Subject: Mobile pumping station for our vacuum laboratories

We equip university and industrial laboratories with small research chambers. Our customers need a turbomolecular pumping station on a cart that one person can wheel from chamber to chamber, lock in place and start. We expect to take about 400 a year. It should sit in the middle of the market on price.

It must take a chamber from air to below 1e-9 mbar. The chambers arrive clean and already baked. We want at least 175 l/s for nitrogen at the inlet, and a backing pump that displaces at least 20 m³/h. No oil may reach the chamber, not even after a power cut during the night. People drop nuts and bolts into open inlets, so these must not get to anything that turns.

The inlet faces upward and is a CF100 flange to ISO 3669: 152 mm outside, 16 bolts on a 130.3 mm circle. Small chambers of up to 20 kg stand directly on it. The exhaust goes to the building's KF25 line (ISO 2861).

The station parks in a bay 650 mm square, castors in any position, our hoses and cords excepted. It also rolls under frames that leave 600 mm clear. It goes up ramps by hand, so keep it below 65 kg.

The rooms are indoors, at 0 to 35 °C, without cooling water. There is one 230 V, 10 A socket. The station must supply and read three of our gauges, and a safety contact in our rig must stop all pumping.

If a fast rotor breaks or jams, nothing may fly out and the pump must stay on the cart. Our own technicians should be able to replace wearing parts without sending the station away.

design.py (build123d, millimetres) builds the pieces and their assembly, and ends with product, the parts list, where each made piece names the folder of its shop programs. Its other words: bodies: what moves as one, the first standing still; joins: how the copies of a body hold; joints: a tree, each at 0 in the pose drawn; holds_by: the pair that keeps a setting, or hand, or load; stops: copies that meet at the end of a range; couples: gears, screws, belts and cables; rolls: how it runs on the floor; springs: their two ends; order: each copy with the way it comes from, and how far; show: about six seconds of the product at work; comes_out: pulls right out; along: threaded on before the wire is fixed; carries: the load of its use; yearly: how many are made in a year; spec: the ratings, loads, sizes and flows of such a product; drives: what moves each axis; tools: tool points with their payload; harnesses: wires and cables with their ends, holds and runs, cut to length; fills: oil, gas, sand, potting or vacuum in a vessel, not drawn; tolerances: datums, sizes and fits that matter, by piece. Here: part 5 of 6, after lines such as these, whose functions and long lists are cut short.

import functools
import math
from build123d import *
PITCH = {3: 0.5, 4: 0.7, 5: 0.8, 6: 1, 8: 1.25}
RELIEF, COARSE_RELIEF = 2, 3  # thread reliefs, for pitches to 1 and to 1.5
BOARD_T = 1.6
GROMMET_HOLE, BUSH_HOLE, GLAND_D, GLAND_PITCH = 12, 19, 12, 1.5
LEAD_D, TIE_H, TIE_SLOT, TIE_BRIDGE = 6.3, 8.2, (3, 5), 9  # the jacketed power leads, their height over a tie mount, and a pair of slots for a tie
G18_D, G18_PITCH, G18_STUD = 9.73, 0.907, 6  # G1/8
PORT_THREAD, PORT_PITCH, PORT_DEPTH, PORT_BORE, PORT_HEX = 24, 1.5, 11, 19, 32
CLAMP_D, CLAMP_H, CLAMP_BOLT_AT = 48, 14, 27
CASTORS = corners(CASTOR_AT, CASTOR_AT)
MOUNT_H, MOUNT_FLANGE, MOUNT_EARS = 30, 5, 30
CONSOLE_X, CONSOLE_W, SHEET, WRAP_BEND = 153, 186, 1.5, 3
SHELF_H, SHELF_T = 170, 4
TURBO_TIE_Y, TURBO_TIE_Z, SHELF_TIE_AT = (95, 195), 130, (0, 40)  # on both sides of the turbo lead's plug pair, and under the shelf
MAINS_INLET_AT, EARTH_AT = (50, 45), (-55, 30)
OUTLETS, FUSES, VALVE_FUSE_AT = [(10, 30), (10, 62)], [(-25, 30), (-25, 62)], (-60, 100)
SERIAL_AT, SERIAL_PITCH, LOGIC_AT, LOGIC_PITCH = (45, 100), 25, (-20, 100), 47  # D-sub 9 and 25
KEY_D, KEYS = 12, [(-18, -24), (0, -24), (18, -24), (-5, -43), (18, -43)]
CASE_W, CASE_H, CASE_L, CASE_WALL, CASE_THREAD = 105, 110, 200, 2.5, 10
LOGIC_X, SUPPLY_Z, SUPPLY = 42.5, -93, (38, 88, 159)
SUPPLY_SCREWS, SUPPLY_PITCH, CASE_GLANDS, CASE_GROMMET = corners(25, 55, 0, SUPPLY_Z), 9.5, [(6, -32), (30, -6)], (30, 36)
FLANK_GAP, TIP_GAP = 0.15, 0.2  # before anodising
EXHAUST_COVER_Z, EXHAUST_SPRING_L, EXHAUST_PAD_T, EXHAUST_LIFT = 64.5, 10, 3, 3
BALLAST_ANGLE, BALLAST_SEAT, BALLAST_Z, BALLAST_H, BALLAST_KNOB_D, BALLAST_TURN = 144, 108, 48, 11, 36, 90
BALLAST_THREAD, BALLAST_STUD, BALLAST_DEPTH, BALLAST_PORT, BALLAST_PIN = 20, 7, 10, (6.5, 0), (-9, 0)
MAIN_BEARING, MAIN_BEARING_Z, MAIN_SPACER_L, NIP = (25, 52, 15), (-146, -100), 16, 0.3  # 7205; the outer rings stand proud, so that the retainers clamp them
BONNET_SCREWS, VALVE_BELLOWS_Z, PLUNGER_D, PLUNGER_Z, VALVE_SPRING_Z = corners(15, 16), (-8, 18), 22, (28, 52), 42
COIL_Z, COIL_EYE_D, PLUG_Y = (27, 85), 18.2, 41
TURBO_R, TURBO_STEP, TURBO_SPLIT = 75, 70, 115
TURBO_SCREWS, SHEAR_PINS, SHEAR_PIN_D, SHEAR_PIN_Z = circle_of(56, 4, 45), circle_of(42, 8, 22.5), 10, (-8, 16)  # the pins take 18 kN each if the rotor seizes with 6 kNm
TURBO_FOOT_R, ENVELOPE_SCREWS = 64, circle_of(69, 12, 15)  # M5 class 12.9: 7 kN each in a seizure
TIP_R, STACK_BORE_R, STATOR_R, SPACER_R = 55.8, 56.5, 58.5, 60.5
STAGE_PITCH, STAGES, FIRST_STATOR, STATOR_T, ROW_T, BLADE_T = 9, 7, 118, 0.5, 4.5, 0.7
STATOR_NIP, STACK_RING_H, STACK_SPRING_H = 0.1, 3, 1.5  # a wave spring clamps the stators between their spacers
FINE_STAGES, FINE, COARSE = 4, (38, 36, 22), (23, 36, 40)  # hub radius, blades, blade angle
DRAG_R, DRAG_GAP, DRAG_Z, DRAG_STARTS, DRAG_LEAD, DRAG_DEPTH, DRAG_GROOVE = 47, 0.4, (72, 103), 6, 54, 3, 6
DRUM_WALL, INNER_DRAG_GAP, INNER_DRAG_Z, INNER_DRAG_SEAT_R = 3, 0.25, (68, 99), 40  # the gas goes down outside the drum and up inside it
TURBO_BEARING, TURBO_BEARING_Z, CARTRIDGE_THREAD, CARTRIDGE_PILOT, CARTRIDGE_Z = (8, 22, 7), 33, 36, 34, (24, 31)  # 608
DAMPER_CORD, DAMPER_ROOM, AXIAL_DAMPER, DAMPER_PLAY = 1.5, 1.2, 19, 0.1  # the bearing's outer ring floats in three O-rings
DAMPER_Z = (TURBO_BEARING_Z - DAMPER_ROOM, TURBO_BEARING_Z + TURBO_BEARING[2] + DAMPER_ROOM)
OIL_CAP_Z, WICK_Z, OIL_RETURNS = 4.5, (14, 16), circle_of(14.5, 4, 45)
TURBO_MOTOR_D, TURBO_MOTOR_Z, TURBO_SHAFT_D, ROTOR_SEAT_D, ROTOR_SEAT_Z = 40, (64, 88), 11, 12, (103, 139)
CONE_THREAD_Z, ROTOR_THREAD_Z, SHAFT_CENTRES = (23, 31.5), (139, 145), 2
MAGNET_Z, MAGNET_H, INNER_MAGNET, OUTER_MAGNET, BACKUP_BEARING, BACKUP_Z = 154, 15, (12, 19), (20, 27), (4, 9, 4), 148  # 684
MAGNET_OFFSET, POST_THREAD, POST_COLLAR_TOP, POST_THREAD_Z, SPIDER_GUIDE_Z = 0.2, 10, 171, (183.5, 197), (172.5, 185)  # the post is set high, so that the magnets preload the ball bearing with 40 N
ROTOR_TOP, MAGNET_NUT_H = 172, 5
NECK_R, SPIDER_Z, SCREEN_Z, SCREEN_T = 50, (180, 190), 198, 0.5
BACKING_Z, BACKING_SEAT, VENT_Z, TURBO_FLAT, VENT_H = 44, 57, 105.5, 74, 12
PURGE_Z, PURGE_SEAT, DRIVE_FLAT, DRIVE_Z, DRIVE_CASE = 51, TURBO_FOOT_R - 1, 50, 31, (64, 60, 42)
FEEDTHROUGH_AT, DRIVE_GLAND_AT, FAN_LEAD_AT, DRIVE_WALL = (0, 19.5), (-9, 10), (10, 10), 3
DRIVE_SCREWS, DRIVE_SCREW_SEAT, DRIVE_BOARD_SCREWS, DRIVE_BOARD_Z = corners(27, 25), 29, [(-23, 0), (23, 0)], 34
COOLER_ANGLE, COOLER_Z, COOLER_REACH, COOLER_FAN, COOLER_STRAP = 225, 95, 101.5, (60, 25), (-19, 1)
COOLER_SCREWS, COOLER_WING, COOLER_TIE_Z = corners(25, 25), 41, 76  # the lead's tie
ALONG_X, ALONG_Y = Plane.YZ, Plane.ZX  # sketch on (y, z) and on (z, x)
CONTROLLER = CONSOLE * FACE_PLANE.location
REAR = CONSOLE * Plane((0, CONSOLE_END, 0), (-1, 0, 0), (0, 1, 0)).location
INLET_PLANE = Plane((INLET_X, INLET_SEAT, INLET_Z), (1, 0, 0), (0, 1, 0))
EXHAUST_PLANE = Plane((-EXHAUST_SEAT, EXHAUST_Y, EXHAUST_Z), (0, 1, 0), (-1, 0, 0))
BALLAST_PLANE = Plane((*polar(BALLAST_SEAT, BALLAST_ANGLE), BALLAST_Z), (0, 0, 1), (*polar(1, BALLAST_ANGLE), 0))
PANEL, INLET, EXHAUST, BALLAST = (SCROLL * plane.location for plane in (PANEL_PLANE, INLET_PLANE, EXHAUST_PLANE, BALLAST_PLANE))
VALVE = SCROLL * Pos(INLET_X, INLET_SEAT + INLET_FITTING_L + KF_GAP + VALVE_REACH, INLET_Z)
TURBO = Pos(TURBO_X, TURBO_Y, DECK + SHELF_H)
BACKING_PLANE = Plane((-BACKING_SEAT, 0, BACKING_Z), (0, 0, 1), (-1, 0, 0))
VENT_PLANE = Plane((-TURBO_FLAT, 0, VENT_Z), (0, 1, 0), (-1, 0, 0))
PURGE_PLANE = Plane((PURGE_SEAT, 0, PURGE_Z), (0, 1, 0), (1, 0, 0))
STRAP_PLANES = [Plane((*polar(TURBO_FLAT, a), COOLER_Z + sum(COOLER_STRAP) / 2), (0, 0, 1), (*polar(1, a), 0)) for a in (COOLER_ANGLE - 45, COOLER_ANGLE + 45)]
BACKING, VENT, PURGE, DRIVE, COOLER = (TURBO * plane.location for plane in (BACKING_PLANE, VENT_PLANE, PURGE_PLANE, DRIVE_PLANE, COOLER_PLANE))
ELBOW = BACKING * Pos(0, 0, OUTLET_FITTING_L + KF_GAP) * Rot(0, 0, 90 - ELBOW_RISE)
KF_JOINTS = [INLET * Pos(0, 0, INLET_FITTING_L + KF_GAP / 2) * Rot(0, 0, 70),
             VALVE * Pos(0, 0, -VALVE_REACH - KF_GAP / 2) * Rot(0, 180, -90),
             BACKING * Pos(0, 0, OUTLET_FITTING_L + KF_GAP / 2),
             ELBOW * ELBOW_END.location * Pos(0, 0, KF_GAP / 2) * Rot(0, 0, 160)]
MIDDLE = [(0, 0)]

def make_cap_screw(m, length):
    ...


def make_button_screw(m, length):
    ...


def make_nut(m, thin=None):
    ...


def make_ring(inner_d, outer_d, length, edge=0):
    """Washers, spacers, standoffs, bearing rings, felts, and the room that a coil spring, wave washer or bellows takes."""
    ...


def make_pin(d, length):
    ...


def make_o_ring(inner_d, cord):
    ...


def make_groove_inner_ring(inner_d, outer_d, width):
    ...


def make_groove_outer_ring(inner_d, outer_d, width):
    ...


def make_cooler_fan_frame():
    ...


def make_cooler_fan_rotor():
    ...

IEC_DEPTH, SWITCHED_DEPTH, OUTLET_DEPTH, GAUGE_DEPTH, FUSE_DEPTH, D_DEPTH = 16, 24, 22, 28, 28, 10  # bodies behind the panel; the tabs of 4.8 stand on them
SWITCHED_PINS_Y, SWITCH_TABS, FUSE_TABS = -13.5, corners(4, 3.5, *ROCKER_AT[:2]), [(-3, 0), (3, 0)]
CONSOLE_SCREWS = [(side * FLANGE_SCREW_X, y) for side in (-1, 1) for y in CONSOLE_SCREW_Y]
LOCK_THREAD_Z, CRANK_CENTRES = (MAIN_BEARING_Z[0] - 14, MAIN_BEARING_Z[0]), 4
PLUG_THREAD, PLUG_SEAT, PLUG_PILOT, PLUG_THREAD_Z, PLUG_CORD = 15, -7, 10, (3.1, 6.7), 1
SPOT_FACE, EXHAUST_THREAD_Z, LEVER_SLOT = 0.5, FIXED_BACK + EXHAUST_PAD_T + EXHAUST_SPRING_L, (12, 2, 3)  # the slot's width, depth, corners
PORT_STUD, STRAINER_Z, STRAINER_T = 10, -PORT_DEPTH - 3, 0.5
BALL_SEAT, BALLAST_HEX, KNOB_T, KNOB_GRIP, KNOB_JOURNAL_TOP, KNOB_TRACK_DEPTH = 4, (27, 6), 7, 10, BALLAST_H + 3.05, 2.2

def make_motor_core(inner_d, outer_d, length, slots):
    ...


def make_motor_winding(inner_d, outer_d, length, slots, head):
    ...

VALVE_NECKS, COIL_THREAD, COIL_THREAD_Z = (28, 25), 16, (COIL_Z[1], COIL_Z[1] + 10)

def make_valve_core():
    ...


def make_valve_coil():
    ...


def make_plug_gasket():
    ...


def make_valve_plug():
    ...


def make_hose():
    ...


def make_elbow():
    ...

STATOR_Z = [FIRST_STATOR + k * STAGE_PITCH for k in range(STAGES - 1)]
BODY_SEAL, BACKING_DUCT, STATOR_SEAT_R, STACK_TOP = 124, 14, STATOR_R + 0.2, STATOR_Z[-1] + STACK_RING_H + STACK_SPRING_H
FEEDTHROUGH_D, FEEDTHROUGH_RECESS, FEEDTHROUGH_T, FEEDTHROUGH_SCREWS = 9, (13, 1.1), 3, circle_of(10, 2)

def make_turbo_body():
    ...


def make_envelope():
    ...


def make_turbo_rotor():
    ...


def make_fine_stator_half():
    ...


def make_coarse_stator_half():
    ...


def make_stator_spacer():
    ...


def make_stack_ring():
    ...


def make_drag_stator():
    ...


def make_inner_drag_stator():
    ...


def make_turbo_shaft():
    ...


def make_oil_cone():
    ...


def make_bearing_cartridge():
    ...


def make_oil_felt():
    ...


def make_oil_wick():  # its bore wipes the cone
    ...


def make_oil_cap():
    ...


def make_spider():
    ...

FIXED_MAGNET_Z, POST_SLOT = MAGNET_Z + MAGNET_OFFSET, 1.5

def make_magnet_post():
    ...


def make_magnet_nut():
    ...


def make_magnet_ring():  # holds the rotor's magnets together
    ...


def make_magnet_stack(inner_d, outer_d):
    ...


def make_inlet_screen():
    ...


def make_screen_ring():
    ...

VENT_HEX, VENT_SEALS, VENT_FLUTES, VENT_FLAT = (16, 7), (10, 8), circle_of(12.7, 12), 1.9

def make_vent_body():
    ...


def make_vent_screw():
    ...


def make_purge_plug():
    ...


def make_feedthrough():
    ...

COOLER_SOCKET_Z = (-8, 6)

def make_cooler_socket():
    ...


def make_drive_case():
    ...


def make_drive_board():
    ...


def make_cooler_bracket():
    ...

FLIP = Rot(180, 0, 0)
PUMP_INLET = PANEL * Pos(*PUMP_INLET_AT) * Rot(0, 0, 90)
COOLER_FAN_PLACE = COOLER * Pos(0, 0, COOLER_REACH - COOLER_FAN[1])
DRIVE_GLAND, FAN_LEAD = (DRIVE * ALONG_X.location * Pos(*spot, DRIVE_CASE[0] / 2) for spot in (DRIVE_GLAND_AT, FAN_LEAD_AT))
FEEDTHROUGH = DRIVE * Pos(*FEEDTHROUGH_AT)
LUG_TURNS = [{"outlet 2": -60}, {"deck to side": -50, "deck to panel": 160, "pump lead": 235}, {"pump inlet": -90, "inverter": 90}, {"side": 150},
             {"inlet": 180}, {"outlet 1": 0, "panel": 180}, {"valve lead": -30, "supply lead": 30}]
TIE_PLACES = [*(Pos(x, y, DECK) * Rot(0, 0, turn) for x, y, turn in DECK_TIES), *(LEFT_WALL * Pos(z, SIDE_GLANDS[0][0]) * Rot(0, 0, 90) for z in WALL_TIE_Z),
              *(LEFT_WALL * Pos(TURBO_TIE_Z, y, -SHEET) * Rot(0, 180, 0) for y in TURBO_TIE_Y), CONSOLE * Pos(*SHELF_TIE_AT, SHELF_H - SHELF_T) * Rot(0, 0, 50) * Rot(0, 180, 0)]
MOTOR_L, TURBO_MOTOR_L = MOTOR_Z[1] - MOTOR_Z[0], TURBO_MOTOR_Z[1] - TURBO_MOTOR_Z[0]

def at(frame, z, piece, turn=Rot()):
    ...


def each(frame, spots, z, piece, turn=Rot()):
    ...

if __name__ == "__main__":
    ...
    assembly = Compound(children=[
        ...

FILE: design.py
        VALVE * make_valve_core(),  # Valve core-1
        VALVE * make_valve_coil(),  # Valve coil-1
        at(VALVE, COIL_Z[1], make_nut(16, 8)),  # Coil nut-1
        VALVE * make_plug_gasket(),  # Plug gasket-1
        VALVE * make_valve_plug(),  # Valve plug-1
        Pos(KF_JOINTS[1].position) * make_hose(),  # Hose-1
        ELBOW * make_elbow(),  # Elbow-1

        TURBO * make_turbo_body(),  # Turbo body-1
        *each(TURBO, TURBO_SCREWS, -SHELF_T, make_cap_screw(8, 16), FLIP),  # Turbo screw
        *each(TURBO, SHEAR_PINS, SHEAR_PIN_Z[1], make_pin(SHEAR_PIN_D, SHEAR_PIN_Z[1] - SHEAR_PIN_Z[0]), FLIP),  # Shear pin
        TURBO * make_envelope(),  # Envelope-1
        at(TURBO, TURBO_SPLIT - 0.75, make_o_ring(BODY_SEAL, 2)),  # Envelope seal-1
        *each(TURBO, ENVELOPE_SCREWS, TURBO_STEP, make_cap_screw(5, 55), FLIP),  # Envelope screw
        TURBO * make_turbo_rotor(),  # Turbo rotor-1
        TURBO * make_turbo_shaft(),  # Turbo shaft-1
        *[at(TURBO, z, make_fine_stator_half(), Rot(0, 0, turn)) for z in STATOR_Z[:FINE_STAGES - 1] for turn in (0, 180)],  # Fine stator half
        *[at(TURBO, z, make_coarse_stator_half(), Rot(0, 0, turn)) for z in STATOR_Z[FINE_STAGES - 1:] for turn in (0, 180)],  # Coarse stator half
        *[at(TURBO, z, make_stator_spacer()) for z in STATOR_Z[:-1]],  # Stator spacer
        at(TURBO, STATOR_Z[-1], make_stack_ring()),  # Stack ring-1
        at(TURBO, STACK_TOP - STACK_SPRING_H, make_ring(2 * STACK_BORE_R + 1, 2 * SPACER_R - 0.5, STACK_SPRING_H)),  # Stack spring-1
        at(TURBO, DRAG_Z[0], make_drag_stator()),  # Drag stator-1
        at(TURBO, INNER_DRAG_Z[0], make_inner_drag_stator()),  # Inner drag stator-1
        at(TURBO, TURBO_MOTOR_Z[0], make_motor_core(20, TURBO_MOTOR_D, TURBO_MOTOR_L, 6)),  # Turbo motor stator-1
        at(TURBO, TURBO_MOTOR_Z[0], make_motor_winding(20, TURBO_MOTOR_D, TURBO_MOTOR_L, 6, 7)),  # Turbo motor winding-1
        at(TURBO, TURBO_MOTOR_Z[0], make_ring(TURBO_SHAFT_D, 18.5, TURBO_MOTOR_L, 0.4)),  # Turbo motor rotor-1
        at(TURBO, TURBO_BEARING_Z, make_groove_outer_ring(*TURBO_BEARING)),  # Turbo bearing outer-1
        at(TURBO, TURBO_BEARING_Z, make_groove_inner_ring(*TURBO_BEARING)),  # Turbo bearing inner-1
        TURBO * make_oil_cone(),  # Oil cone-1
        TURBO * make_bearing_cartridge(),  # Bearing cartridge-1
        at(TURBO, sum(DAMPER_Z) / 2, make_o_ring(TURBO_BEARING[1], DAMPER_CORD)),  # Radial damper-1
        *[at(TURBO, z, make_o_ring(AXIAL_DAMPER, DAMPER_CORD)) for z in (DAMPER_Z[0] + DAMPER_ROOM / 2, DAMPER_Z[1] - DAMPER_ROOM / 2)],  # Axial damper
        at(TURBO, WICK_Z[1], make_oil_felt()),  # Oil felt-1
        at(TURBO, WICK_Z[0], make_oil_wick()),  # Oil wick-1
        TURBO * make_oil_cap(),  # Oil cap-1
        at(TURBO, OIL_CAP_Z - 0.75, make_o_ring(CARTRIDGE_THREAD, 2)),  # Oil cap seal-1
        TURBO * make_spider(),  # Spider-1
        TURBO * make_magnet_post(),  # Magnet post-1
        at(TURBO, SPIDER_Z[1], make_nut(POST_THREAD, 5)),  # Post nut-1

        at(TURBO, FIXED_MAGNET_Z, make_magnet_stack(*INNER_MAGNET)),  # Fixed magnets-1
        at(TURBO, MAGNET_Z, make_magnet_stack(*OUTER_MAGNET)),  # Rotor magnets-1
        at(TURBO, FIXED_MAGNET_Z - MAGNET_NUT_H, make_magnet_nut()),  # Magnet nut-1
        at(TURBO, MAGNET_Z + MAGNET_H, make_magnet_ring()),  # Magnet ring-1
        at(TURBO, ROTOR_SEAT_Z[1], make_nut(8, 4)),  # Rotor nut-1
        at(TURBO, BACKUP_Z, make_ring(*BACKUP_BEARING, 0.2)),  # Backup bearing-1
        at(TURBO, SCREEN_Z, make_inlet_screen()),  # Inlet screen-1
        at(TURBO, SCREEN_Z + SCREEN_T, make_screen_ring()),  # Screen ring-1
        VENT * make_vent_body(),  # Vent body-1
        at(VENT, 0.56, make_o_ring(VENT_SEALS[0], 1.5)),  # Vent body seal-1
        at(VENT, VENT_H, make_vent_screw()),  # Vent screw-1
        at(VENT, VENT_H + 0.56, make_o_ring(VENT_SEALS[1], 1.5)),  # Vent seal-1
        PURGE * make_purge_plug(),  # Purge plug-1
        FEEDTHROUGH * make_feedthrough(),  # Feedthrough-1
        at(FEEDTHROUGH, -FEEDTHROUGH_RECESS[1] / 2, make_o_ring(FEEDTHROUGH_D, 1.5)),  # Feedthrough seal-1
        *each(FEEDTHROUGH, FEEDTHROUGH_SCREWS, FEEDTHROUGH_T, make_button_screw(3, 10)),  # Feedthrough screw
        DRIVE * make_drive_case(),  # Drive case-1
        FAN_LEAD * make_cooler_socket(),  # Cooler socket-1
        at(DRIVE, DRIVE_BOARD_Z - BOARD_T, make_drive_board()),  # Drive board-1
        *each(DRIVE, DRIVE_BOARD_SCREWS, DRIVE_BOARD_Z - BOARD_T, make_button_screw(3, 5), FLIP),  # Drive board screw
        *each(DRIVE, DRIVE_SCREWS, DRIVE_SCREW_SEAT, make_cap_screw(3, 35)),  # Drive screw
        COOLER * make_cooler_bracket(),  # Cooler bracket-1
        *[at(TURBO * plane.location, SHEET, make_button_screw(4, 10)) for plane in STRAP_PLANES],  # Bracket screw
        COOLER_FAN_PLACE * make_cooler_fan_frame(),  # Cooler fan frame-1
        COOLER_FAN_PLACE * make_cooler_fan_rotor(),  # Cooler fan rotor-1
        *each(COOLER, COOLER_SCREWS, COOLER_REACH + SHEET, make_button_screw(4, 10)),  # Cooler screw
        *each(COOLER, COOLER_SCREWS, COOLER_REACH - 4, make_nut(4), FLIP),  # Cooler nut
    ])


# ---- Product
UP, DOWN, LEFT, RIGHT, FRONT, BACK = [0, 0, 1], [0, 0, -1], [-1, 0, 0], [1, 0, 0], [0, -1, 0], [0, 1, 0]
CART_GREY, PUMP_GREY, COWL_GREY = "#d4d5d4 paint", "#a2a3a3 paint", "#7c7d83 plastic"
DC01, ALU, A356, SS304 = "steel DC01", "aluminium 6061-T6", "aluminium A356", "stainless steel 304"


def point(frame, x=0, y=0, z=0):
    return [round(v, 3) for v in (frame * Pos(x, y, z)).position]


def way(frame, x=0, y=0, z=1):
    return [round(v, 6) + 0 for v in (frame * Pos(x, y, z)).position - frame.position]


def against(frame):
    return way(frame, z=-1)


def every(name, count, first=1):
    return [f"{name}-{k}" for k in range(first, first + count)]


def thread(male, d, pitch, z0, z1, spots=MIDDLE, on=Plane.XY):
    return [{"male": male, "d": d, "pitch": pitch, "from": point(on.location, *spot, z0), "to": point(on.location, *spot, z1)} for spot in spots]


def port_thread(plane):
    return thread(False, PORT_THREAD, PORT_PITCH, 0, -PORT_DEPTH - 0.5, on=plane)


def made(name, material, finish, **more):
    return {name: {"folder": name.lower().replace(" ", "_"), "material": material, "finish": finish, **more}}


def bought(what, material, finish, grams, **more):
    return {"bought": what, "material": material, "finish": finish, "grams": grams, **more}


def put(copies, side=None, travel=40, **more):
    return {"put": [copies] if isinstance(copies, str) else copies, **({"from": side, "travel": travel} if side else {}), **more}


def joined(copies, to, how):
    return [[copy, to, how] for copy in copies]


def bearing(name, k=1):
    return [f"{name} bearing outer-{k}", f"{name} bearing inner-{k}"]


def hinge(name, on, moves, where, axis, **more):
    return {"name": name, "type": "hinge", "on": on, "moves": moves, "at": where, "axis": axis, **more}


CASTOR_UNIT = "swivel castor 50 x 19, stem M8 x 15, pedal brake, 40 kg"
SCROLL_MOTOR = "frameless three-phase motor 120 x 60, 230 V 400 W, 1800 rpm, with thermistor and keyed rotor"
TURBO_MOTOR = "frameless brushless motor 40 x 24, 24 V 160 W, 60000 rpm, vacuum potted, with thermistor"
TURBO_BEARING_UNIT = "hybrid precision ball bearing 608, 8 x 22 x 7, P4, ceramic balls and phenolic cage, open for oil, 90000 rpm"
SCROLL_FAN = "round axial fan 156 x 28 with brushless motor and guard, 24 V 7 W, 200 m3/h"
SMALL_FAN = "axial fan 60 x 60 x 25 with brushless motor, 24 V 2 W, 38 m3/h"
SOLENOID = "solenoid actuator coil 230 V, 400 W pull for 0.1 s and 6 W hold, with rectifier plug"
MAINS_UNIT = "IEC appliance inlet with switch and fuse, C14, 10 A, snap-in, 1.5 mm"
CENTRING_UNIT, CLAMP_UNIT = "centering ring KF25, stainless with FKM O-ring", "KF clamp KF20/25, stainless, hinged, wing screw"
MAIN_UNIT, CRANK_UNIT = (f"angular contact bearing {size}, 40 deg, sealed both sides and greased for life" for size in ("7205 2RZ, 25 x 52 x 15", "7204 2RZ, 20 x 47 x 14"))
STANDARD = {
    "ISO4762 M3x35": ["Drive screw"], "ISO4762 M4x10": ["Front bellows screw"], "ISO4762 M5x12": ["Cowl screw", "Clip screw"], "ISO4762 M5x16": ["Earth stud"],
    "ISO4762 M5x25": ["Rear bellows screw"], "ISO4762 M5x55": ["Envelope screw"], "ISO4762 M6x12": ["Console screw"], "ISO4762 M6x16": ["Crank screw"],
    "ISO4762 M6x20": ["End cover screw"], "ISO4762 M6x25": ["Scroll screw"],
    "ISO7380 M3x5": ["Drive board screw"], "ISO7380 M3x6": ["Relay board screw", "Inverter screw"], "ISO7380 M3x8": ["Back screw", "Bezel screw", "Socket plate screw"], "ISO7380 M3x10": ["Module screw", "Feedthrough screw"],
    "ISO7380 M4x8": ["Rear panel screw", "Relay cover screw"], "ISO7380 M4x10": ["Tray screw", "Bracket screw", "Controller fan screw"], "ISO7380 M6x12": ["Mount screw"], "ISO4017 M6x20": ["Foot screw"],
    "ISO10642 M3x6": ["Supply screw"], "ISO10642 M3x10": ["Bonnet screw", "Carrier screw"], "ISO10642 M3x12": ["Case screw"], "ISO10642 M4x12": ["Main retainer screw", "Crank retainer screw"],
    "ISO4026 M6x8": ["Weight set screw"], "TAPPING 2.9x9.5": ["Keypad screw"], "ISO2338 5x16": ["Scroll dowel"], "ISO2338 2.5x6": ["Ballast stop pin"],
    "STUD M4x12": ["Bonding stud"], "ISO4032 M4": ["Cooler nut", "Fan nut", "Bonding nut", "Controller fan nut"], "ISO4032 M5": ["Earth nut"], "ISO4032 M8": ["Castor nut"], "ISO4035 M8x1": ["Rotor nut"], "ISO4035 M16x1.5": ["Coil nut"], "ISO4035 M12x1.5": ["Gland nut"], "GLAND M12": ["Cable gland"],
    "ISO7089 M3": ["Module washer"], "ISO7089 M5": ["Clip washer"], "ISO7089 M6": ["Foot washer"], "ISO7089 M8": ["Castor washer"],
    "CLINCH M3": ["Bezel nut", "Module nut"], "CLINCH M4": ["Rear panel nut", "Relay cover nut"], "CLINCH M6": ["Mount nut", "Console nut"], "STANDOFF M3x8": ["Relay standoff", "Inverter standoff"],
    "BALL 4": ["Ballast ball"], "BEARING 6203": ["Tail bearing outer", "Tail bearing inner"]}
BLACKENED = {"Fan screw": "ISO7380 M4x10", "Cooler screw": "ISO7380 M4x10", "Knob screw": "ISO7380 M3x6", "Knob washer": "ISO7089 M3"}
O_RINGS = {"Scroll seal": "211x2.5", "Bellows seal": "124x2", "Bulkhead seal": "80x2", "Envelope seal": "124x2", "Plug seal": "10x1", "Port seal": "24x2", "Ballast body seal": "20x1.5", "Ballast port seal": "2.5x1.5",
           "Bonnet seal": "32x1.5", "Poppet seal": "22x1.5", "Oil cap seal": "36x2", "Vent body seal": "10x1.5", "Vent seal": "8x1.5",
           "Feedthrough seal": "9x1.5", "Radial damper": "22x1.5", "Axial damper": "19x1.5"}
STATOR_HALVES = every("Fine stator half", 2 * (FINE_STAGES - 1)) + every("Coarse stator half", 2 * (STAGES - FINE_STAGES))
FOUR = range(1, 5)

PIECES = {
    **made("Platform", DC01, CART_GREY), **made("Stiffener", DC01, CART_GREY), **made("Castor bracket", DC01, CART_GREY),
    **made("Console wrap", DC01, CART_GREY), **made("Left side", DC01, CART_GREY), **made("Right side", DC01, CART_GREY),
    **made("Shelf", "structural steel S355", CART_GREY), **made("Manual holder", DC01, CART_GREY), **made("Rear panel", DC01, CART_GREY),
    **made("Relay cover", "aluminium 5052-H32", "aluminium"),
    **made("Bezel", "ABS V0", "#77787c plastic"), **made("Overlay", "PC", "#e4e4e8 plastic"), **made("Key mat", "silicone", "#d0d0d2 plastic"),
    **made("Controller case", "aluminium 6063-T6", "aluminium"), **made("Controller back", "aluminium 5052-H32", "aluminium"),
    **made("Keypad board", "FR4", "green"), **made("Logic board", "FR4", "green"), **made("Relay board", "FR4", "green"),
    **made("Inverter board", "FR4", "green"), **made("Drive board", "FR4", "green"),
    **made("Scroll housing", A356, PUMP_GREY, threads=port_thread(INLET_PLANE)),
    **made("End cover", A356, PUMP_GREY),
    **made("Crankshaft", "alloy steel 42CrMo4", "steel", threads=thread(True, MAIN_BEARING[0], 1.5, *LOCK_THREAD_Z)),
    **made("Counterweight", "mild steel S235", "blackened steel"), **made("Tail weight", "mild steel S235", "blackened steel"),
    **made("Inner spacer", "steel C45", "steel"), **made("Outer spacer", "steel C45", "steel"), **made("Crank shim", "steel C45", "steel"), **made("Crank cap", "steel C45", "steel"),
    **made("Main retainer", "steel C45", "blackened steel"), **made("Crank retainer", "steel C45", "blackened steel"),
    **made("Scroll bellows", "stainless steel 17-4PH", "stainless"),
    **made("Front bellows flange", "stainless steel 304L", "stainless"), **made("Rear bellows flange", "stainless steel 304L", "stainless"),
    **made("Orbiting scroll", ALU, "dark grey anodised aluminium", threads=thread(False, PLUG_THREAD, 1, -TIP_GAP, PLUG_SEAT + 1.6)),
    **made("Scroll plug", "stainless steel 303", "stainless", threads=thread(True, PLUG_THREAD, 1, *PLUG_THREAD_Z)),
    **made("Tip seal", "PTFE", "#c89a58 plastic"),  # a filled grade
    **made("Fixed scroll", A356, "dark grey anodised aluminium", threads=port_thread(EXHAUST_PLANE) + thread(False, PORT_THREAD, 1, EXHAUST_COVER_Z, EXHAUST_THREAD_Z - 1.5)
           + thread(False, BALLAST_THREAD, 1, 0, 1.6 - BALLAST_DEPTH, on=BALLAST_PLANE)),
    **made("Exhaust pad", "PTFE", "white plastic"), **made("Exhaust spring", SS304, "stainless"),
    **made("Exhaust cover", ALU, "aluminium", threads=thread(True, PORT_THREAD, 1, -RELIEF, EXHAUST_THREAD_Z - EXHAUST_COVER_Z)),
    **made("Inlet fitting", SS304, "polished stainless", threads=thread(True, PORT_THREAD, PORT_PITCH, -COARSE_RELIEF, -PORT_STUD)),
    **made("Outlet fitting", SS304, "polished stainless", threads=thread(True, PORT_THREAD, PORT_PITCH, -COARSE_RELIEF, -PORT_STUD)),
    **made("Inlet strainer", SS304, "stainless"),
    **made("Ballast body", ALU, "aluminium", threads=thread(True, BALLAST_THREAD, 1, -RELIEF, -BALLAST_STUD) + thread(False, 3, PITCH[3], KNOB_JOURNAL_TOP, BALLAST_H - 4)),
    **made("Ballast knob", "acetal (POM)", "black plastic"), **made("Ballast spring", SS304, "stainless"),
    **made("Cowl", "ABS", COWL_GREY), **made("Drive tray", "aluminium 5052-H32", "aluminium"),
    **made("Valve body", ALU, "aluminium"), **made("Valve bonnet", "stainless steel 304L", "polished stainless"), **made("Stem bush", "phosphor bronze", "bronze"),
    **made("Poppet", "stainless steel 304L", "stainless", threads=thread(True, 4, PITCH[4], PLUNGER_Z[0] + RELIEF, PLUNGER_Z[0] + 8)),
    **made("Plunger", "stainless steel 430", "stainless", threads=thread(False, 4, PITCH[4], PLUNGER_Z[0], PLUNGER_Z[0] + 9)),
    **made("Valve core", "stainless steel 430", "polished stainless", threads=thread(True, COIL_THREAD, 1.5, *COIL_THREAD_Z)),
    **made("Valve bellows", "stainless steel 316L", "stainless"), **made("Valve spring", "spring steel", "steel"),
    **made("Turbo body", ALU, "black anodised aluminium", threads=port_thread(BACKING_PLANE) + thread(False, CARTRIDGE_THREAD, 1.5, OIL_CAP_Z, CARTRIDGE_Z[1])
           + [thread(False, G18_D, G18_PITCH, 0, -7.5, on=plane)[0] for plane in (VENT_PLANE, PURGE_PLANE)]),
    **made("Envelope", "stainless steel 304L", "polished stainless"), **made("Turbo rotor", "aluminium 7075-T6", "aluminium"),
    **made("Turbo shaft", "stainless steel 17-4PH", "stainless", threads=thread(True, 6, PITCH[6], *CONE_THREAD_Z) + thread(True, 8, 1, *ROTOR_THREAD_Z)),
    **made("Oil cone", "stainless steel 303", "stainless", threads=thread(False, 6, PITCH[6], TURBO_BEARING_Z, CONE_THREAD_Z[0] - 1.5)),
    **made("Fine stator half", "aluminium 5052-H32", "aluminium"), **made("Coarse stator half", "aluminium 5052-H32", "aluminium"),
    **made("Stator spacer", ALU, "aluminium"), **made("Drag stator", ALU, "aluminium"),
    **made("Bearing cartridge", "stainless steel 303", "stainless", threads=thread(True, CARTRIDGE_THREAD, 1.5, *CARTRIDGE_Z)),
    **made("Oil felt", "felt", "white felt"), **made("Oil wick", "felt", "white felt"),
    **made("Oil cap", ALU, "aluminium", threads=thread(True, CARTRIDGE_THREAD, 1.5, OIL_CAP_Z + 1.5 * RELIEF, WICK_Z[0])),
    **made("Spider", ALU, "aluminium", threads=thread(False, POST_THREAD, 1, SPIDER_GUIDE_Z[1], SPIDER_Z[1])), **made("Inlet screen", SS304, "stainless"),
    **made("Magnet nut", "stainless steel 316L", "stainless", threads=thread(False, INNER_MAGNET[0], 1, MAGNET_NUT_H, 0)), **made("Magnet ring", "aluminium 7075-T6", "aluminium"),
    **made("Vent body", "stainless steel 303", "stainless", threads=thread(True, G18_D, G18_PITCH, -RELIEF, -G18_STUD) + thread(False, 5, PITCH[5], VENT_H, 0.5)),
    **made("Vent screw", ALU, "black anodised aluminium", threads=thread(True, 5, PITCH[5], -RELIEF, -10)),
    **made("Drive case", ALU, "black anodised aluminium", threads=thread(False, GLAND_D, GLAND_PITCH, DRIVE_CASE[0] / 2, DRIVE_CASE[0] / 2 - DRIVE_WALL, [DRIVE_GLAND_AT, FAN_LEAD_AT], ALONG_X)), **made("Cooler bracket", DC01, "#38383a paint"),
    **made("Bearing carrier", "steel C45", "steel"), **made("Inner drag stator", ALU, "aluminium"), **made("Stack ring", ALU, "aluminium"),
    **made("Magnet post", "stainless steel 316L", "stainless", threads=thread(True, INNER_MAGNET[0], 1, BACKUP_Z, FIXED_MAGNET_Z + 0.5 - RELIEF) + thread(True, POST_THREAD, 1, POST_THREAD_Z[0] + RELIEF, POST_THREAD_Z[1])),
    **made("Socket plate", "aluminium 5052-H32", "aluminium"),

    **{name: {"bought": size, "finish": "steel"} for size, names in STANDARD.items() for name in names},
    **{name: {"bought": size, "finish": "blackened steel"} for name, size in BLACKENED.items()},
    **{name: {"bought": f"ORING {size}", "material": "rubber FKM"} for name, size in O_RINGS.items()},
    "Castor head": bought(CASTOR_UNIT, "zinc steel", "zinc steel", 34, threads=thread(True, 8, PITCH[8], 0, 15)),
    "Castor fork": bought(CASTOR_UNIT, "zinc steel", "zinc steel", 72),
    "Castor pedal": bought(CASTOR_UNIT, "PA6", "#505052 plastic", 8),
    "Castor wheel": bought(CASTOR_UNIT, "rubber", "#58585a plastic", 32),
    "Rubber mount": bought("flanged anti-vibration mount 84 x 46 x 30, M6, 10 kg", "rubber NR on steel", "black rubber", 70, threads=thread(False, 6, PITCH[6], MOUNT_H, MOUNT_H - 12)),
    "Manual case": bought("disc case 142 x 125 x 10, with the manual", "PS", "black plastic", 85, prop=True),
    "Controller grommet": bought("rubber grommet for a 12 mm hole, 12 x 8, 1.5 mm panel", "rubber", "black rubber", 0.9, flexible=True),
    "Earth washer": bought("toothed lock washer DIN6798 A 5.3", "spring steel", "zinc steel", 0.3),
    "Bonding washer": bought("toothed lock washer DIN6798 A 4.3", "spring steel", "zinc steel", 0.15),
    "Earth lug": bought("ring terminal R1.25-4 for 0.5 to 1.5 mm2, tinned copper", "copper", "tin", 0.55),
    "Shelf bush": bought("nylon snap bush for a 19 mm hole, 4 mm panel", "PA6", "black plastic", 0.9, flexible=True),
    "Ribbon clamp": bought("self-adhesive flat cable clamp, 20-way, hinged", "PA6", "white plastic", 1.4),
    "Motor lead clip": bought("nylon P-clip 4.8 mm, 10 wide, M5, heat-stabilised to 125 C", "PA6", "black plastic", 0.5),
    "Tie mount": bought("self-adhesive tie mount 19 x 19 with cable tie", "PA6", "white plastic", 1.2),
    "Mains inlet": bought(MAINS_UNIT, "PA6", "black plastic", 27),
    "Mains rocker": bought(MAINS_UNIT, "PC", "red plastic", 1.5),
    "Mains outlet": bought("IEC appliance outlet sheet F, 10 A, snap-in, 1.5 mm", "PA6", "black plastic", 14),
    "Fuse holder": bought("fuse holder 5 x 20, snap-in, with fuse 2 A 250 V", "PA6", "black plastic", 8),
    "Valve fuse holder": bought("fuse holder 5 x 20, snap-in, with time-lag fuse 0.5 A 250 V", "PA6", "black plastic", 8),
    "Gauge socket": bought("screened RJ45 panel coupler, snap-in, with earthing springs", "PA6", "black plastic", 8),
    **{name: bought(f"D-sub socket, {ways}-way, feed-through adapter with screw locks", "zinc steel", "zinc steel", grams, threads=thread(False, 3, PITCH[3], 0, -4, [(-pitch / 2, 0), (pitch / 2, 0)]))
       for name, ways, pitch, grams in (("Serial socket", 9, SERIAL_PITCH, 7), ("Logic socket", 25, LOGIC_PITCH, 14))},
    "Jack screw": bought("D-sub jack screw M3", "brass", "nickel", 0.8, threads=thread(True, 3, PITCH[3], 0, -5.5)),
    "Interlock plug": bought("D-sub link plug, 25-way", "ABS", "grey plastic", 18),
    "Contact pill": bought("conductive carbon contact pill for rubber keypads, 5 x 0.5", "silicone", "black rubber", 0.012),
    "Display": bought("graphic LCD module 128 x 64, backlit, 68 x 49, 5 V 0.4 W", "glass", "#2c3018 plastic", 35),
    "Power supply": bought("enclosed power supply 230 V to 24 V 200 W, 159 x 88 x 38", "aluminium", "aluminium", 620, threads=thread(False, 3, PITCH[3], 0, 5, SUPPLY_SCREWS, ALONG_X)),
    "Lifting eye": bought("eye bolt DIN580 M8, 140 kg, steel C15E, zinc-plated", "forged steel C15E", "zinc steel", 47, threads=thread(True, 8, PITCH[8], -13, 0)),
    "Main bearing outer": bought(MAIN_UNIT, "bearing steel 100Cr6", "ground steel", 58),
    "Main bearing inner": bought(MAIN_UNIT, "bearing steel 100Cr6", "ground steel", 72),
    "Crank bearing outer": bought(CRANK_UNIT, "bearing steel 100Cr6", "ground steel", 50),
    "Crank bearing inner": bought(CRANK_UNIT, "bearing steel 100Cr6", "ground steel", 60),
    "Lock nut": bought("precision lock nut M25 x 1.5, 38 x 12, radial screws", "alloy steel 42CrMo4", "blackened steel", 57, threads=thread(False, MAIN_BEARING[0], 1.5, 0, 12)),
    "Weight key": bought("parallel key DIN6885 A 10 x 8 x 32, steel C45", "steel C45", "steel", 19),
    "Rotor key": bought("parallel key DIN6885 A 6 x 6 x 40, steel C45", "steel C45", "steel", 11),
    "Tail key": bought("parallel key DIN6885 A 6 x 6 x 20, steel C45", "steel C45", "steel", 5.3),
    "Preload washer": bought("bearing wave washer 33 x 39.5, free height 3", "spring steel", "blackened steel", 1.5),
    "Scroll motor stator": bought(SCROLL_MOTOR, "electrical steel", "steel", 2800),
    "Scroll motor winding": bought(SCROLL_MOTOR, "copper", "copper", 1100),
    "Scroll motor rotor": bought(SCROLL_MOTOR, "electrical steel", "steel", 1450),
    "Scroll fan frame": bought(SCROLL_FAN, "PBT-GF30", "black plastic", 230),
    "Scroll fan rotor": bought(SCROLL_FAN, "PBT-GF30", "black plastic", 110),
    "Fan socket": bought("Micro-Fit 2x2 panel socket, snap-in, 1.5 mm, with three leads, 24 V", "PA6", "black plastic", 1.5),
    "Cooler socket": bought("M8 panel socket, 3-way, with leads, 24 V, M12 x 1.5", "PA6", "black plastic", 2, threads=thread(True, GLAND_D, GLAND_PITCH, 0, COOLER_SOCKET_Z[0])),
    "Power module": bought("three-phase IGBT power module STGIPS10K60A, 600 V 10 A, SDIP-25L, 8 W of loss", "epoxy on copper", "black plastic", 13),
    "Pump keypad": bought("self-adhesive membrane keypad, 6 keys and 8 lamps, 5 V", "PET", "#e4e4e4 plastic", 8),
    "Service socket": bought("USB B board socket", "PBT-GF30", "black plastic", 3.5),
    "Pump logic socket": bought("D-sub board socket, 15-way", "PBT-GF30", "black plastic", 10),
    "Pump mains inlet": bought("IEC appliance inlet C14, 10 A, snap-in, 1.5 mm panel", "PA6", "black plastic", 11),
    "Pump plug": bought("IEC connector C13, angled, 10 A", "PVC", "black plastic", 32),
    "Centring ring": bought(CENTRING_UNIT, SS304, "stainless", 7.6),
    "Centring seal": bought(CENTRING_UNIT, "rubber FKM", "black rubber", 3.8),
    "Clamp saddle": bought(CLAMP_UNIT, SS304, "polished stainless", 36, threads=thread(False, 5, PITCH[5], -9, -1, [(0, CLAMP_BOLT_AT)], ALONG_Y)),
    "Clamp strap": bought(CLAMP_UNIT, SS304, "polished stainless", 34),
    "Clamp wing screw": bought(CLAMP_UNIT, "PA6 on steel", "#c8322f plastic", 9, threads=thread(True, 5, PITCH[5], -11, 9)),
    "Valve coil": bought(SOLENOID, "copper in epoxy", "black plastic", 380),
    "Plug gasket": bought(SOLENOID, "silicone", "white plastic", 3),
    "Valve plug": bought(SOLENOID, "PA6", "black plastic", 40),
    "Hose": bought("vacuum bellows hose KF25, 400 long", "stainless steel 316L", "stainless", 180, flexible=True),
    "Elbow": bought("KF25 elbow 90 deg, legs 50, stainless", SS304, "polished stainless", 150),
    "Turbo motor stator": bought(TURBO_MOTOR, "electrical steel", "steel", 155),
    "Turbo motor winding": bought(TURBO_MOTOR, "copper", "copper", 50),
    "Turbo motor rotor": bought(TURBO_MOTOR, "magnet SmCo", "steel", 34),
    "Turbo bearing outer": bought(TURBO_BEARING_UNIT, "bearing steel 100Cr6", "ground steel", 7),
    "Turbo bearing inner": bought(TURBO_BEARING_UNIT, "bearing steel 100Cr6", "ground steel", 3),
    "Backup bearing": bought("hybrid ball bearing 684, 4 x 9 x 4, full complement of ceramic balls, dry for vacuum", "stainless steel 440C", "ground steel", 1),
    "Fixed magnets": bought("stack of five SmCo ring magnets 12 x 19 x 3", "magnet SmCo", "nickel", 21),
    "Rotor magnets": bought("stack of five SmCo ring magnets 20 x 27 x 3", "magnet SmCo", "nickel", 32),
    "Screen ring": bought("wire snap ring for a 102 bore, 1.6 wire, stainless", "stainless spring steel 301", "stainless", 5, flexible=True),
    "Purge plug": bought("screw plug G1/8 with FKM seal, stainless", SS304, "stainless", 8, threads=thread(True, G18_D, G18_PITCH, 0, -G18_STUD)),
    "Feedthrough": bought("vacuum feedthrough, 7 pins 10 A, two-bolt flange 28 x 14", SS304, "stainless", 13),
    "Turbo screw": bought("socket head cap screw ISO4762 M8 x 16, class 12.9", "alloy steel 42CrMo4", "blackened steel", 13, threads=thread(True, 8, PITCH[8], 0, -16)),
    "Shear pin": bought("hardened dowel pin 10 m6 x 24, steel, ISO 8734", "bearing steel 100Cr6", "ground steel", 15),
    "Post nut": bought("thin nut ISO4035 M10 x 1, stainless A4, silver-plated", "stainless steel 316L", "stainless", 5.5, threads=thread(False, POST_THREAD, 1, 0, 5)),
    "Stack spring": bought("wave washer 114 x 120.5, stainless, free height 4, 300 N at 1.5", "stainless spring steel 301", "stainless", 7),
    **{f"{name} fan {part}": bought(SMALL_FAN, "PBT-GF30", "black plastic", grams) for name in ("Cooler", "Controller") for part, grams in (("frame", 35), ("rotor", 25))},
}


def bonding(k, side, **more):
    lugs = every("Earth lug", len(LUG_TURNS[k - 1]), 1 + sum(map(len, LUG_TURNS[:k - 1])))
    return [put(copy, side, 20, **more) for copy in (f"Bonding washer-{k}", *lugs, f"Bonding nut-{k}")]


CART_STEPS = [
    put("Platform-1"), put([*every("Mount nut", 8), *every("Relay cover nut", 2), *every("Relay standoff", 4), "Bonding stud-2"], DOWN),
    put(every("Stiffener", 2), DOWN), put(every("Castor bracket", 4), DOWN),
    *[put(f"Castor {part}-{k}", path=[[-math.copysign(45, x), 0, 0], [0, 0, -40]]) for part in ("washer", "nut") for k, (x, _) in enumerate(CASTORS, 1)],
    *[put([f"Castor {part}-{k}" for part in ("head", "fork", "pedal", "wheel")], DOWN) for k in FOUR],
    put(every("Rubber mount", 4), UP), put(every("Mount screw", 8), UP), put(every("Tie mount", 3), UP),
    put("Relay board-1", UP), put(every("Relay board screw", 4), UP), put("Relay cover-1", UP, 60), put(every("Relay cover screw", 2), UP, 60)]

CONSOLE_STEPS = [
    {"group": "left side", "steps": [put("Left side-1"), put(every("Console nut", 6), UP), put(every("Rear panel nut", 2), FRONT), put("Bonding stud-7", LEFT)]},
    {"group": "right side", "steps": [put("Right side-1"), put(every("Console nut", 6, 7), UP), put(every("Rear panel nut", 2, 3), FRONT), put("Bonding stud-4", RIGHT)]},
    {"group": "wrap", "steps": [put("Console wrap-1"), put(every("Bezel nut", 4), against(CONTROLLER))]},
    {"group": "console", "steps": [
        put("@left side"), put("Shelf-1", RIGHT), put("@right side", RIGHT), put("@wrap", UP, 300), put("Manual holder-1", LEFT), *bonding(4, None, path=[[-40, 0, 0], [0, 0, -80]]),
        put(["Cable gland-1", "Cable gland-3", *every("Tie mount", 2, 4)], LEFT), put(every("Gland nut", 2) + every("Tie mount", 2, 6), path=[[40, 0, 0], [0, 0, -140]]),
        put("Tie mount-8", DOWN, 190), put("Shelf bush-1", UP), put("@turbo pump", UP, 150), put(every("Turbo screw", 4), DOWN, 190)]},
    {"group": "rear panel", "steps": [
        put("Rear panel-1"), put(["Bonding stud-1", *every("Bonding stud", 2, 5)], BACK), *bonding(1, FRONT), *bonding(5, FRONT), *bonding(6, FRONT),
        put(["Mains inlet-1", "Mains rocker-1"], BACK), put(every("Mains outlet", 2) + every("Fuse holder", 2) + ["Valve fuse holder-1"] + every("Gauge socket", 3), BACK),
        put(["Serial socket-1", "Logic socket-1", "Earth stud-1"], FRONT, 60), put(every("Jack screw", 4) + ["Earth washer-1"], BACK), put(["Interlock plug-1", "Earth nut-1"], BACK)]}]

CONTROLLER_STEPS = [
    {"group": "key mat", "steps": [put("Key mat-1"), put(every("Contact pill", len(KEYS)), against(CONTROLLER))]},
    {"group": "keypad", "steps": [
        put("Keypad board-1"), put("Display-1", way(CONTROLLER)), put("@key mat", way(CONTROLLER)), put("Bezel-1", way(CONTROLLER)), put(every("Keypad screw", 4), against(CONTROLLER))]},
    {"group": "controller back", "steps": [
        put(["Controller fan frame-1", "Controller fan rotor-1"]), put(every("Controller fan nut", 2), way(CONTROLLER, 0, 1, 0)), put(every("Controller fan nut", 2, 3), way(CONTROLLER, 0, -1, 0)),
        put("Controller back-1", way(CONTROLLER)), put(every("Controller fan screw", 4), way(CONTROLLER)),
        put([*every("Cable gland", 2, 4), "Controller grommet-1"], against(CONTROLLER)), put(every("Gland nut", 2, 3), way(CONTROLLER))]},
    {"group": "controller", "steps": [
        put("Controller case-1"), put("Ribbon clamp-1", path=[way(CONTROLLER, 0, 5, 0), way(CONTROLLER, z=-40)]), put("Power supply-1", against(CONTROLLER), 220), put(every("Supply screw", 4), LEFT),
        put("Logic board-1", against(CONTROLLER), 220), put("@keypad", way(CONTROLLER)), put(every("Case screw", 4), way(CONTROLLER)), put("Overlay-1", way(CONTROLLER)),
        put("@controller back", against(CONTROLLER)), put(every("Back screw", 4), against(CONTROLLER))]}]

SCROLL_STEPS = [
    {"group": "bellows", "steps": [put("Rear bellows flange-1"), put("Scroll bellows-1", FRONT), put("Front bellows flange-1", FRONT)]},
    {"group": "orbiting scroll", "steps": [
        put("Orbiting scroll-1"), put("Crank cap-1", BACK, 50), put(bearing("Crank", 1), BACK, 50), put(bearing("Crank", 2), BACK, 50), put("Crank retainer-1", BACK),
        put(every("Crank retainer screw", 3), BACK)]},
    {"group": "crankshaft", "steps": [
        put("Crankshaft-1"), put(bearing("Main", 1), BACK, 210), put("Inner spacer-1", BACK, 200), put("Outer spacer-1", BACK, 200), put(bearing("Main", 2), BACK, 180), put("Lock nut-1", BACK, 160)]},
    {"group": "scroll cartridge", "steps": [
        put("Bearing carrier-1"), put("@crankshaft", FRONT, 220), put("Main retainer-1", FRONT, 100), put(every("Main retainer screw", 3), FRONT, 100),
        put("Weight key-1", DOWN), put("Counterweight-1", FRONT, 100), put("Weight set screw-1", UP), put(["Rotor key-1", "Tail key-1"], UP), put("Crank shim-1", FRONT, 50),
        put("@bellows", BACK, 300), put(every("Carrier screw", 2), BACK, 160), put("Bellows seal-1", FRONT), put("@orbiting scroll", FRONT, 60), put(every("Front bellows screw", 6), BACK, 150),
        put("Crank screw-1", FRONT, 80), put("Plug seal-1", FRONT, 60), put("Scroll plug-1", FRONT, 60)]},
    {"group": "inverter", "steps": [put("Inverter board-1"), put(["Service socket-1", "Pump logic socket-1"], UP), put("Power module-1", DOWN)]},
    {"group": "drive tray", "steps": [
        put("Drive tray-1"), put([*every("Inverter standoff", 5), *every("Module nut", 2), "Bonding stud-3"], DOWN), *bonding(3, UP), put("@inverter", path=[[9, 0, 0], [0, 0, 80]]),
        put(every("Module washer", 2), UP, 60), put(every("Module screw", 2) + every("Inverter screw", 5), UP, 60), put("Pump keypad-1", LEFT), put("Pump mains inlet-1", LEFT)]},
    {"group": "ballast valve", "steps": [
        put("Ballast body-1"), put(["Ballast stop pin-1", "Ballast port seal-1"], way(BALLAST)), put(["Ballast ball-1", "Ballast body seal-1"], against(BALLAST)), put("Ballast spring-1", against(BALLAST))]},
    {"group": "fixed scroll", "steps": [
        put("Fixed scroll-1"), put("Tip seal-2", BACK), put("Exhaust pad-1", FRONT), put(["Exhaust spring-1", "Port seal-1"], FRONT), put("Exhaust cover-1", FRONT), put("@ballast valve", way(BALLAST))]},
    {"group": "cowl", "steps": [put("Cowl-1"), put(["Scroll fan frame-1", "Scroll fan rotor-1"], BACK, 120), put(every("Fan screw", 2), FRONT, 60), put(every("Fan nut", 2), BACK, 90)]},
    {"group": "fan socket", "steps": [put("Socket plate-1"), put("Fan socket-1", FRONT)]},
    {"group": "scroll pump", "steps": [
        put("Scroll housing-1"), put("Lifting eye-1", UP), put(["Scroll motor stator-1", "Scroll motor winding-1"], BACK, 150),
        *[put(copy, DOWN, 100) for copy in ("Motor lead clip-1", "Clip washer-1", "Clip screw-1")], put("@fan socket", FRONT), put("Socket plate screw-1", FRONT),
        put("Bulkhead seal-1", FRONT, 170), put("@scroll cartridge", FRONT, 320), put(every("Rear bellows screw", 6), BACK, 170), put("Scroll motor rotor-1", BACK, 150),
        put("Tail weight-1", BACK, 70), put("Weight set screw-2", path=[[0, 0, -12], [0, 60, 0]]),
        put(bearing("Tail"), BACK), put("Preload washer-1", BACK), put("End cover-1", BACK), put(every("End cover screw", 3), BACK),
        put("@drive tray", DOWN, 80), put(every("Tray screw", 4), DOWN),
        put(["Tip seal-1", "Scroll seal-1", *every("Scroll dowel", 2)], FRONT, 60), put("@fixed scroll", FRONT, 60), put(every("Scroll screw", 4), FRONT, 90)]}]

VALVE_STEPS = [
    {"group": "valve insert", "steps": [
        put("Valve bonnet-1"), put("Stem bush-1", BACK), put("Valve bellows-1", BACK), put("Poppet-1", BACK, 60), put("Plunger-1", FRONT, 70), put("Valve spring-1", FRONT, 50),
        put("Valve core-1", FRONT), put(["Bonnet seal-1", "Poppet seal-1"], BACK, 50)]},
    {"group": "valve", "steps": [
        put("Valve body-1"), put("@valve insert", FRONT, 50), put(every("Bonnet screw", 4), FRONT, 90), put(["Valve coil-1", "Plug gasket-1", "Valve plug-1"], FRONT, 90), put("Coil nut-1", FRONT)]}]

TURBO_STEPS = [
    {"group": "turbo rotor", "steps": [put("Turbo rotor-1"), put("Turbo shaft-1", DOWN, 100), put("Rotor nut-1", UP), put("Turbo motor rotor-1", DOWN, 80),
                                       put("Rotor magnets-1", UP), put("Magnet ring-1", UP)]},
    {"group": "spider", "steps": [put("Magnet post-1"), put(["Fixed magnets-1", "Backup bearing-1"], DOWN), put("Magnet nut-1", DOWN), put("Spider-1", UP), put("Post nut-1", UP)]},
    {"group": "bearing cartridge", "steps": [put("Bearing cartridge-1"), put("Axial damper-1", UP), put("Radial damper-1", UP)]},
    {"group": "turbo drive", "steps": [put("Drive case-1"), put("Drive board-1", FRONT), put(every("Drive board screw", 2), FRONT), put(["Cable gland-2", "Cooler socket-1"], LEFT)]},
    {"group": "cooler", "steps": [
        put(["Cooler fan frame-1", "Cooler fan rotor-1"]), put(every("Cooler nut", 2), DOWN), put(every("Cooler nut", 2, 3), UP), put("Cooler bracket-1", way(COOLER), 70), put(every("Cooler screw", 4), way(COOLER))]},
    {"group": "turbo pump", "steps": [
        put("Turbo body-1"), put(every("Shear pin", len(SHEAR_PINS)), DOWN), put(["Turbo motor stator-1", "Turbo motor winding-1"], UP, 70),
        put("Feedthrough seal-1", BACK), put("Feedthrough-1", BACK), put(every("Feedthrough screw", 2), BACK), put(["Inner drag stator-1", "Drag stator-1", "Envelope seal-1"], UP, 60),
        put("@turbo rotor", UP, 110), put("Axial damper-2", DOWN, 50), put(bearing("Turbo"), DOWN, 50), put("Oil cone-1", DOWN, 50), put("@bearing cartridge", DOWN, 50),
        *[step for k in range(STAGES - 1) for step in (put(STATOR_HALVES[2 * k], BACK, 80), put(STATOR_HALVES[2 * k + 1], FRONT, 80), put(f"Stator spacer-{k + 1}", UP, 70))][:-1],
        put("Stack ring-1", UP), put("Stack spring-1", UP), put("Envelope-1", UP, 70), put(every("Envelope screw", len(ENVELOPE_SCREWS)), DOWN, 130), put("@spider", UP, 70), put("Inlet screen-1", UP), put("Screen ring-1", UP),
        put("Oil felt-1", DOWN), put(["Oil wick-1", "Oil cap seal-1"], DOWN), put("Oil cap-1", DOWN),
        put("@cooler", way(COOLER), 60), put("Bracket screw-1", LEFT), put("Bracket screw-2", FRONT),
        put(["Vent body seal-1", "Port seal-4"], LEFT), put(["Vent body-1", "Outlet fitting-2"], LEFT), put("Vent seal-1", LEFT), put("Vent screw-1", LEFT), put("Purge plug-1", RIGHT),
        put("@turbo drive", BACK), put(every("Drive screw", 4), BACK, 50)]}]

STATION_STEPS = [
    put("@console", UP, 80), put(every("Console screw", len(CONSOLE_SCREWS)), DOWN, 100), put("@controller", way(CONTROLLER), 220), put(every("Bezel screw", 4), way(CONTROLLER)),
    put("Manual case-1", UP, 260), put("@scroll pump", UP, 300),
    *[put(every(name, 4)[k::2], path=[[0, 0, 21], [0, out, 0]]) for name in ("Foot washer", "Foot screw") for k, out in enumerate((110, -110))],
    put("@cowl", FRONT, 100), put(every("Cowl screw", 2), FRONT, 70),
    put("Port seal-3", LEFT), put("Outlet fitting-1", LEFT), put("Ballast knob-1", way(BALLAST)), put("Knob washer-1", way(BALLAST)), put("Knob screw-1", way(BALLAST)),
    put(["Inlet strainer-1", "Port seal-2"], UP, 60), put("Inlet fitting-1", UP, 60), put(["Centring ring-1", "Centring seal-1"], UP), put("@valve", UP),
    put(["Centring ring-2", "Centring seal-2"], BACK), put(["Centring ring-3", "Centring seal-3"], path=[[-20, 0, 0], [0, 150, 0]]),
    put("Elbow-1", path=[[-4, 0, 0], [0, 0, 15], [0, 150, 0]]), put(["Centring ring-4", "Centring seal-4"], way(KF_JOINTS[3])), put("Hose-1", path=[[0, 6, 3], [0, 220, 0]]),
    put("Clamp saddle-4", path=[way(KF_JOINTS[3], 0, -21, 0), [60, 120, 0]]),
    put("Clamp saddle-1", path=[way(KF_JOINTS[0], 0, -60, 0), [0, 0, 150]]), put("Clamp saddle-2", path=[way(KF_JOINTS[1], 0, -29, 0), [0, 0, 100]]), put("Clamp saddle-3", path=[[0, -21, 0], [-20, 0, 0], [-25, -25, 0], [0, 0, 220]]),
    *[put(f"Clamp {part}-{k}", way(joint, 0, 1, 0), 150) for part in ("strap", "wing screw") for k, joint in enumerate(KF_JOINTS, 1)], put("Pump plug-1", LEFT, 60),
    *bonding(7, None, path=[[40, 0, 0], [0, 150, 0]]), *bonding(2, None, path=[[0, 0, 20], [0, 80, 0]]), put("@rear panel", BACK, 60), put(every("Rear panel screw", 4), BACK)]

# ---- Wiring
# Supplies and loads
#   230 V, 945 W and 6 A rms at most: rear inlet and its fuse of 10 A -> links -> two-pole rocker -> panel loom -> relay board.
#   Earth: inlet -> a stud of its own on the rear panel; the panel's other studs -> outlets, -> deck -> pump lead, and -> console -> valve and supply leads; each earth core is longer than its live and neutral.
#   Relay board, 230 V: fuse of 2 A -> supply lead -> power supply (1.1 A); relay -> pump lead -> scroll pump's inlet -> inverter board (490 W, 3.8 A rms);
#       relay -> panel loom -> fuse of 0.5 A -> panel loom -> valve lead -> valve coil (1.7 A for 0.1 s, then 6 W); relays -> panel loom -> fuses of 2 A -> two outlets.
#   24 V 8.3 A: power supply -> logic board and its fuse of 10 A -> turbo tail and lead (6.7 A) -> drive board -> feedthrough -> turbo motor (5.5 A a phase) and its thermistor;
#       drive board's fuse of 0.5 A -> cooler socket -> cooler fan (0.1 A); logic board -> controller fan (0.1 A), and -> relay ribbon -> relay coils and gauge leads. 5 V: logic board -> keypad ribbon -> keys and display.
#   Inverter board: fuse, filter and bridge -> 325 V link -> power module -> scroll motor and its thermistor (three phases, 1.7 A);
#       its own isolated 24 V -> fan socket -> scroll fan (0.3 A); 5 V -> pump keypad, service socket and pump logic socket.
#   Signals: logic board -> relay ribbon -> screened leads -> gauge sockets, serial socket, and logic socket, whose link plug is the interlock of both pumps; -> turbo lead, start and speed.
MAIN_EARTH, EARTH_WIRE, MAINS_AMPS, PUMP_AMPS, TURBO_AMPS, PHASE_AMPS = "1.5 mm2 green-yellow", "1 mm2 green-yellow", 6, 3.8, 6.7, 5.5
MAINS_COLOURS = ("brown", "blue", "green-yellow")  # no low-voltage wire has one of these
SCROLL_PHASES, TURBO_PHASES = (dict(zip("UVW", colours)) for colours in (("brown", "black", "grey"), ("red", "yellow", "black")))
MAINS, SUPPLY_TERMINALS = REAR * Pos(*MAINS_INLET_AT, -SWITCHED_DEPTH), CONTROLLER * Pos(CASE_WALL - CASE_W / 2 + 16, 0, SUPPLY_Z - SUPPLY[2] / 2 + 7)
INLET_TABS, PUMP_TABS = MAINS * Pos(0, SWITCHED_PINS_Y), PUMP_INLET * Pos(0, 0, -IEC_DEPTH)
OUTLET_TABS, OUTLET_FUSES = [REAR * Pos(*spot, -OUTLET_DEPTH) * Rot(0, 0, 180) for spot in OUTLETS], [REAR * Pos(*spot, -FUSE_DEPTH) for spot in FUSES]
TURBO_PAIR = TIE_PLACES[5] * Pos(0, (TURBO_TIE_Y[1] - TURBO_TIE_Y[0]) / 2, TIE_H)


def led(frame, *spots):
    """The places that the fitter leads a run through."""
    return [point(frame, *spot) for spot in spots]


def header(board, ref, **more):
    return {"board": f"{board} board-1", "ref": ref, **more}


def end(copy, by, frame, spot, out, row=None, **more):
    return {"on": copy, "by": by, "at": point(frame, *spot), "out": way(frame, *out), **({"row": way(frame, *row)} if row else {}), **more}


def terminals(copy, by, frame, out, spots, **more):
    """An end whose wires each have a place of their own."""
    middle = [sum(values) / len(spots) for values in zip(*spots.values())]
    return end(copy, by, frame, middle, out, pins={pin: point(frame, *spot) for pin, spot in spots.items()}, **more)


def spade(copy, frame, spot):
    return end(copy, "spade 4.8", frame, spot, DOWN, BACK)


def stud_of(name):
    return next(k for k, turns in enumerate(LUG_TURNS, 1) if name in turns)
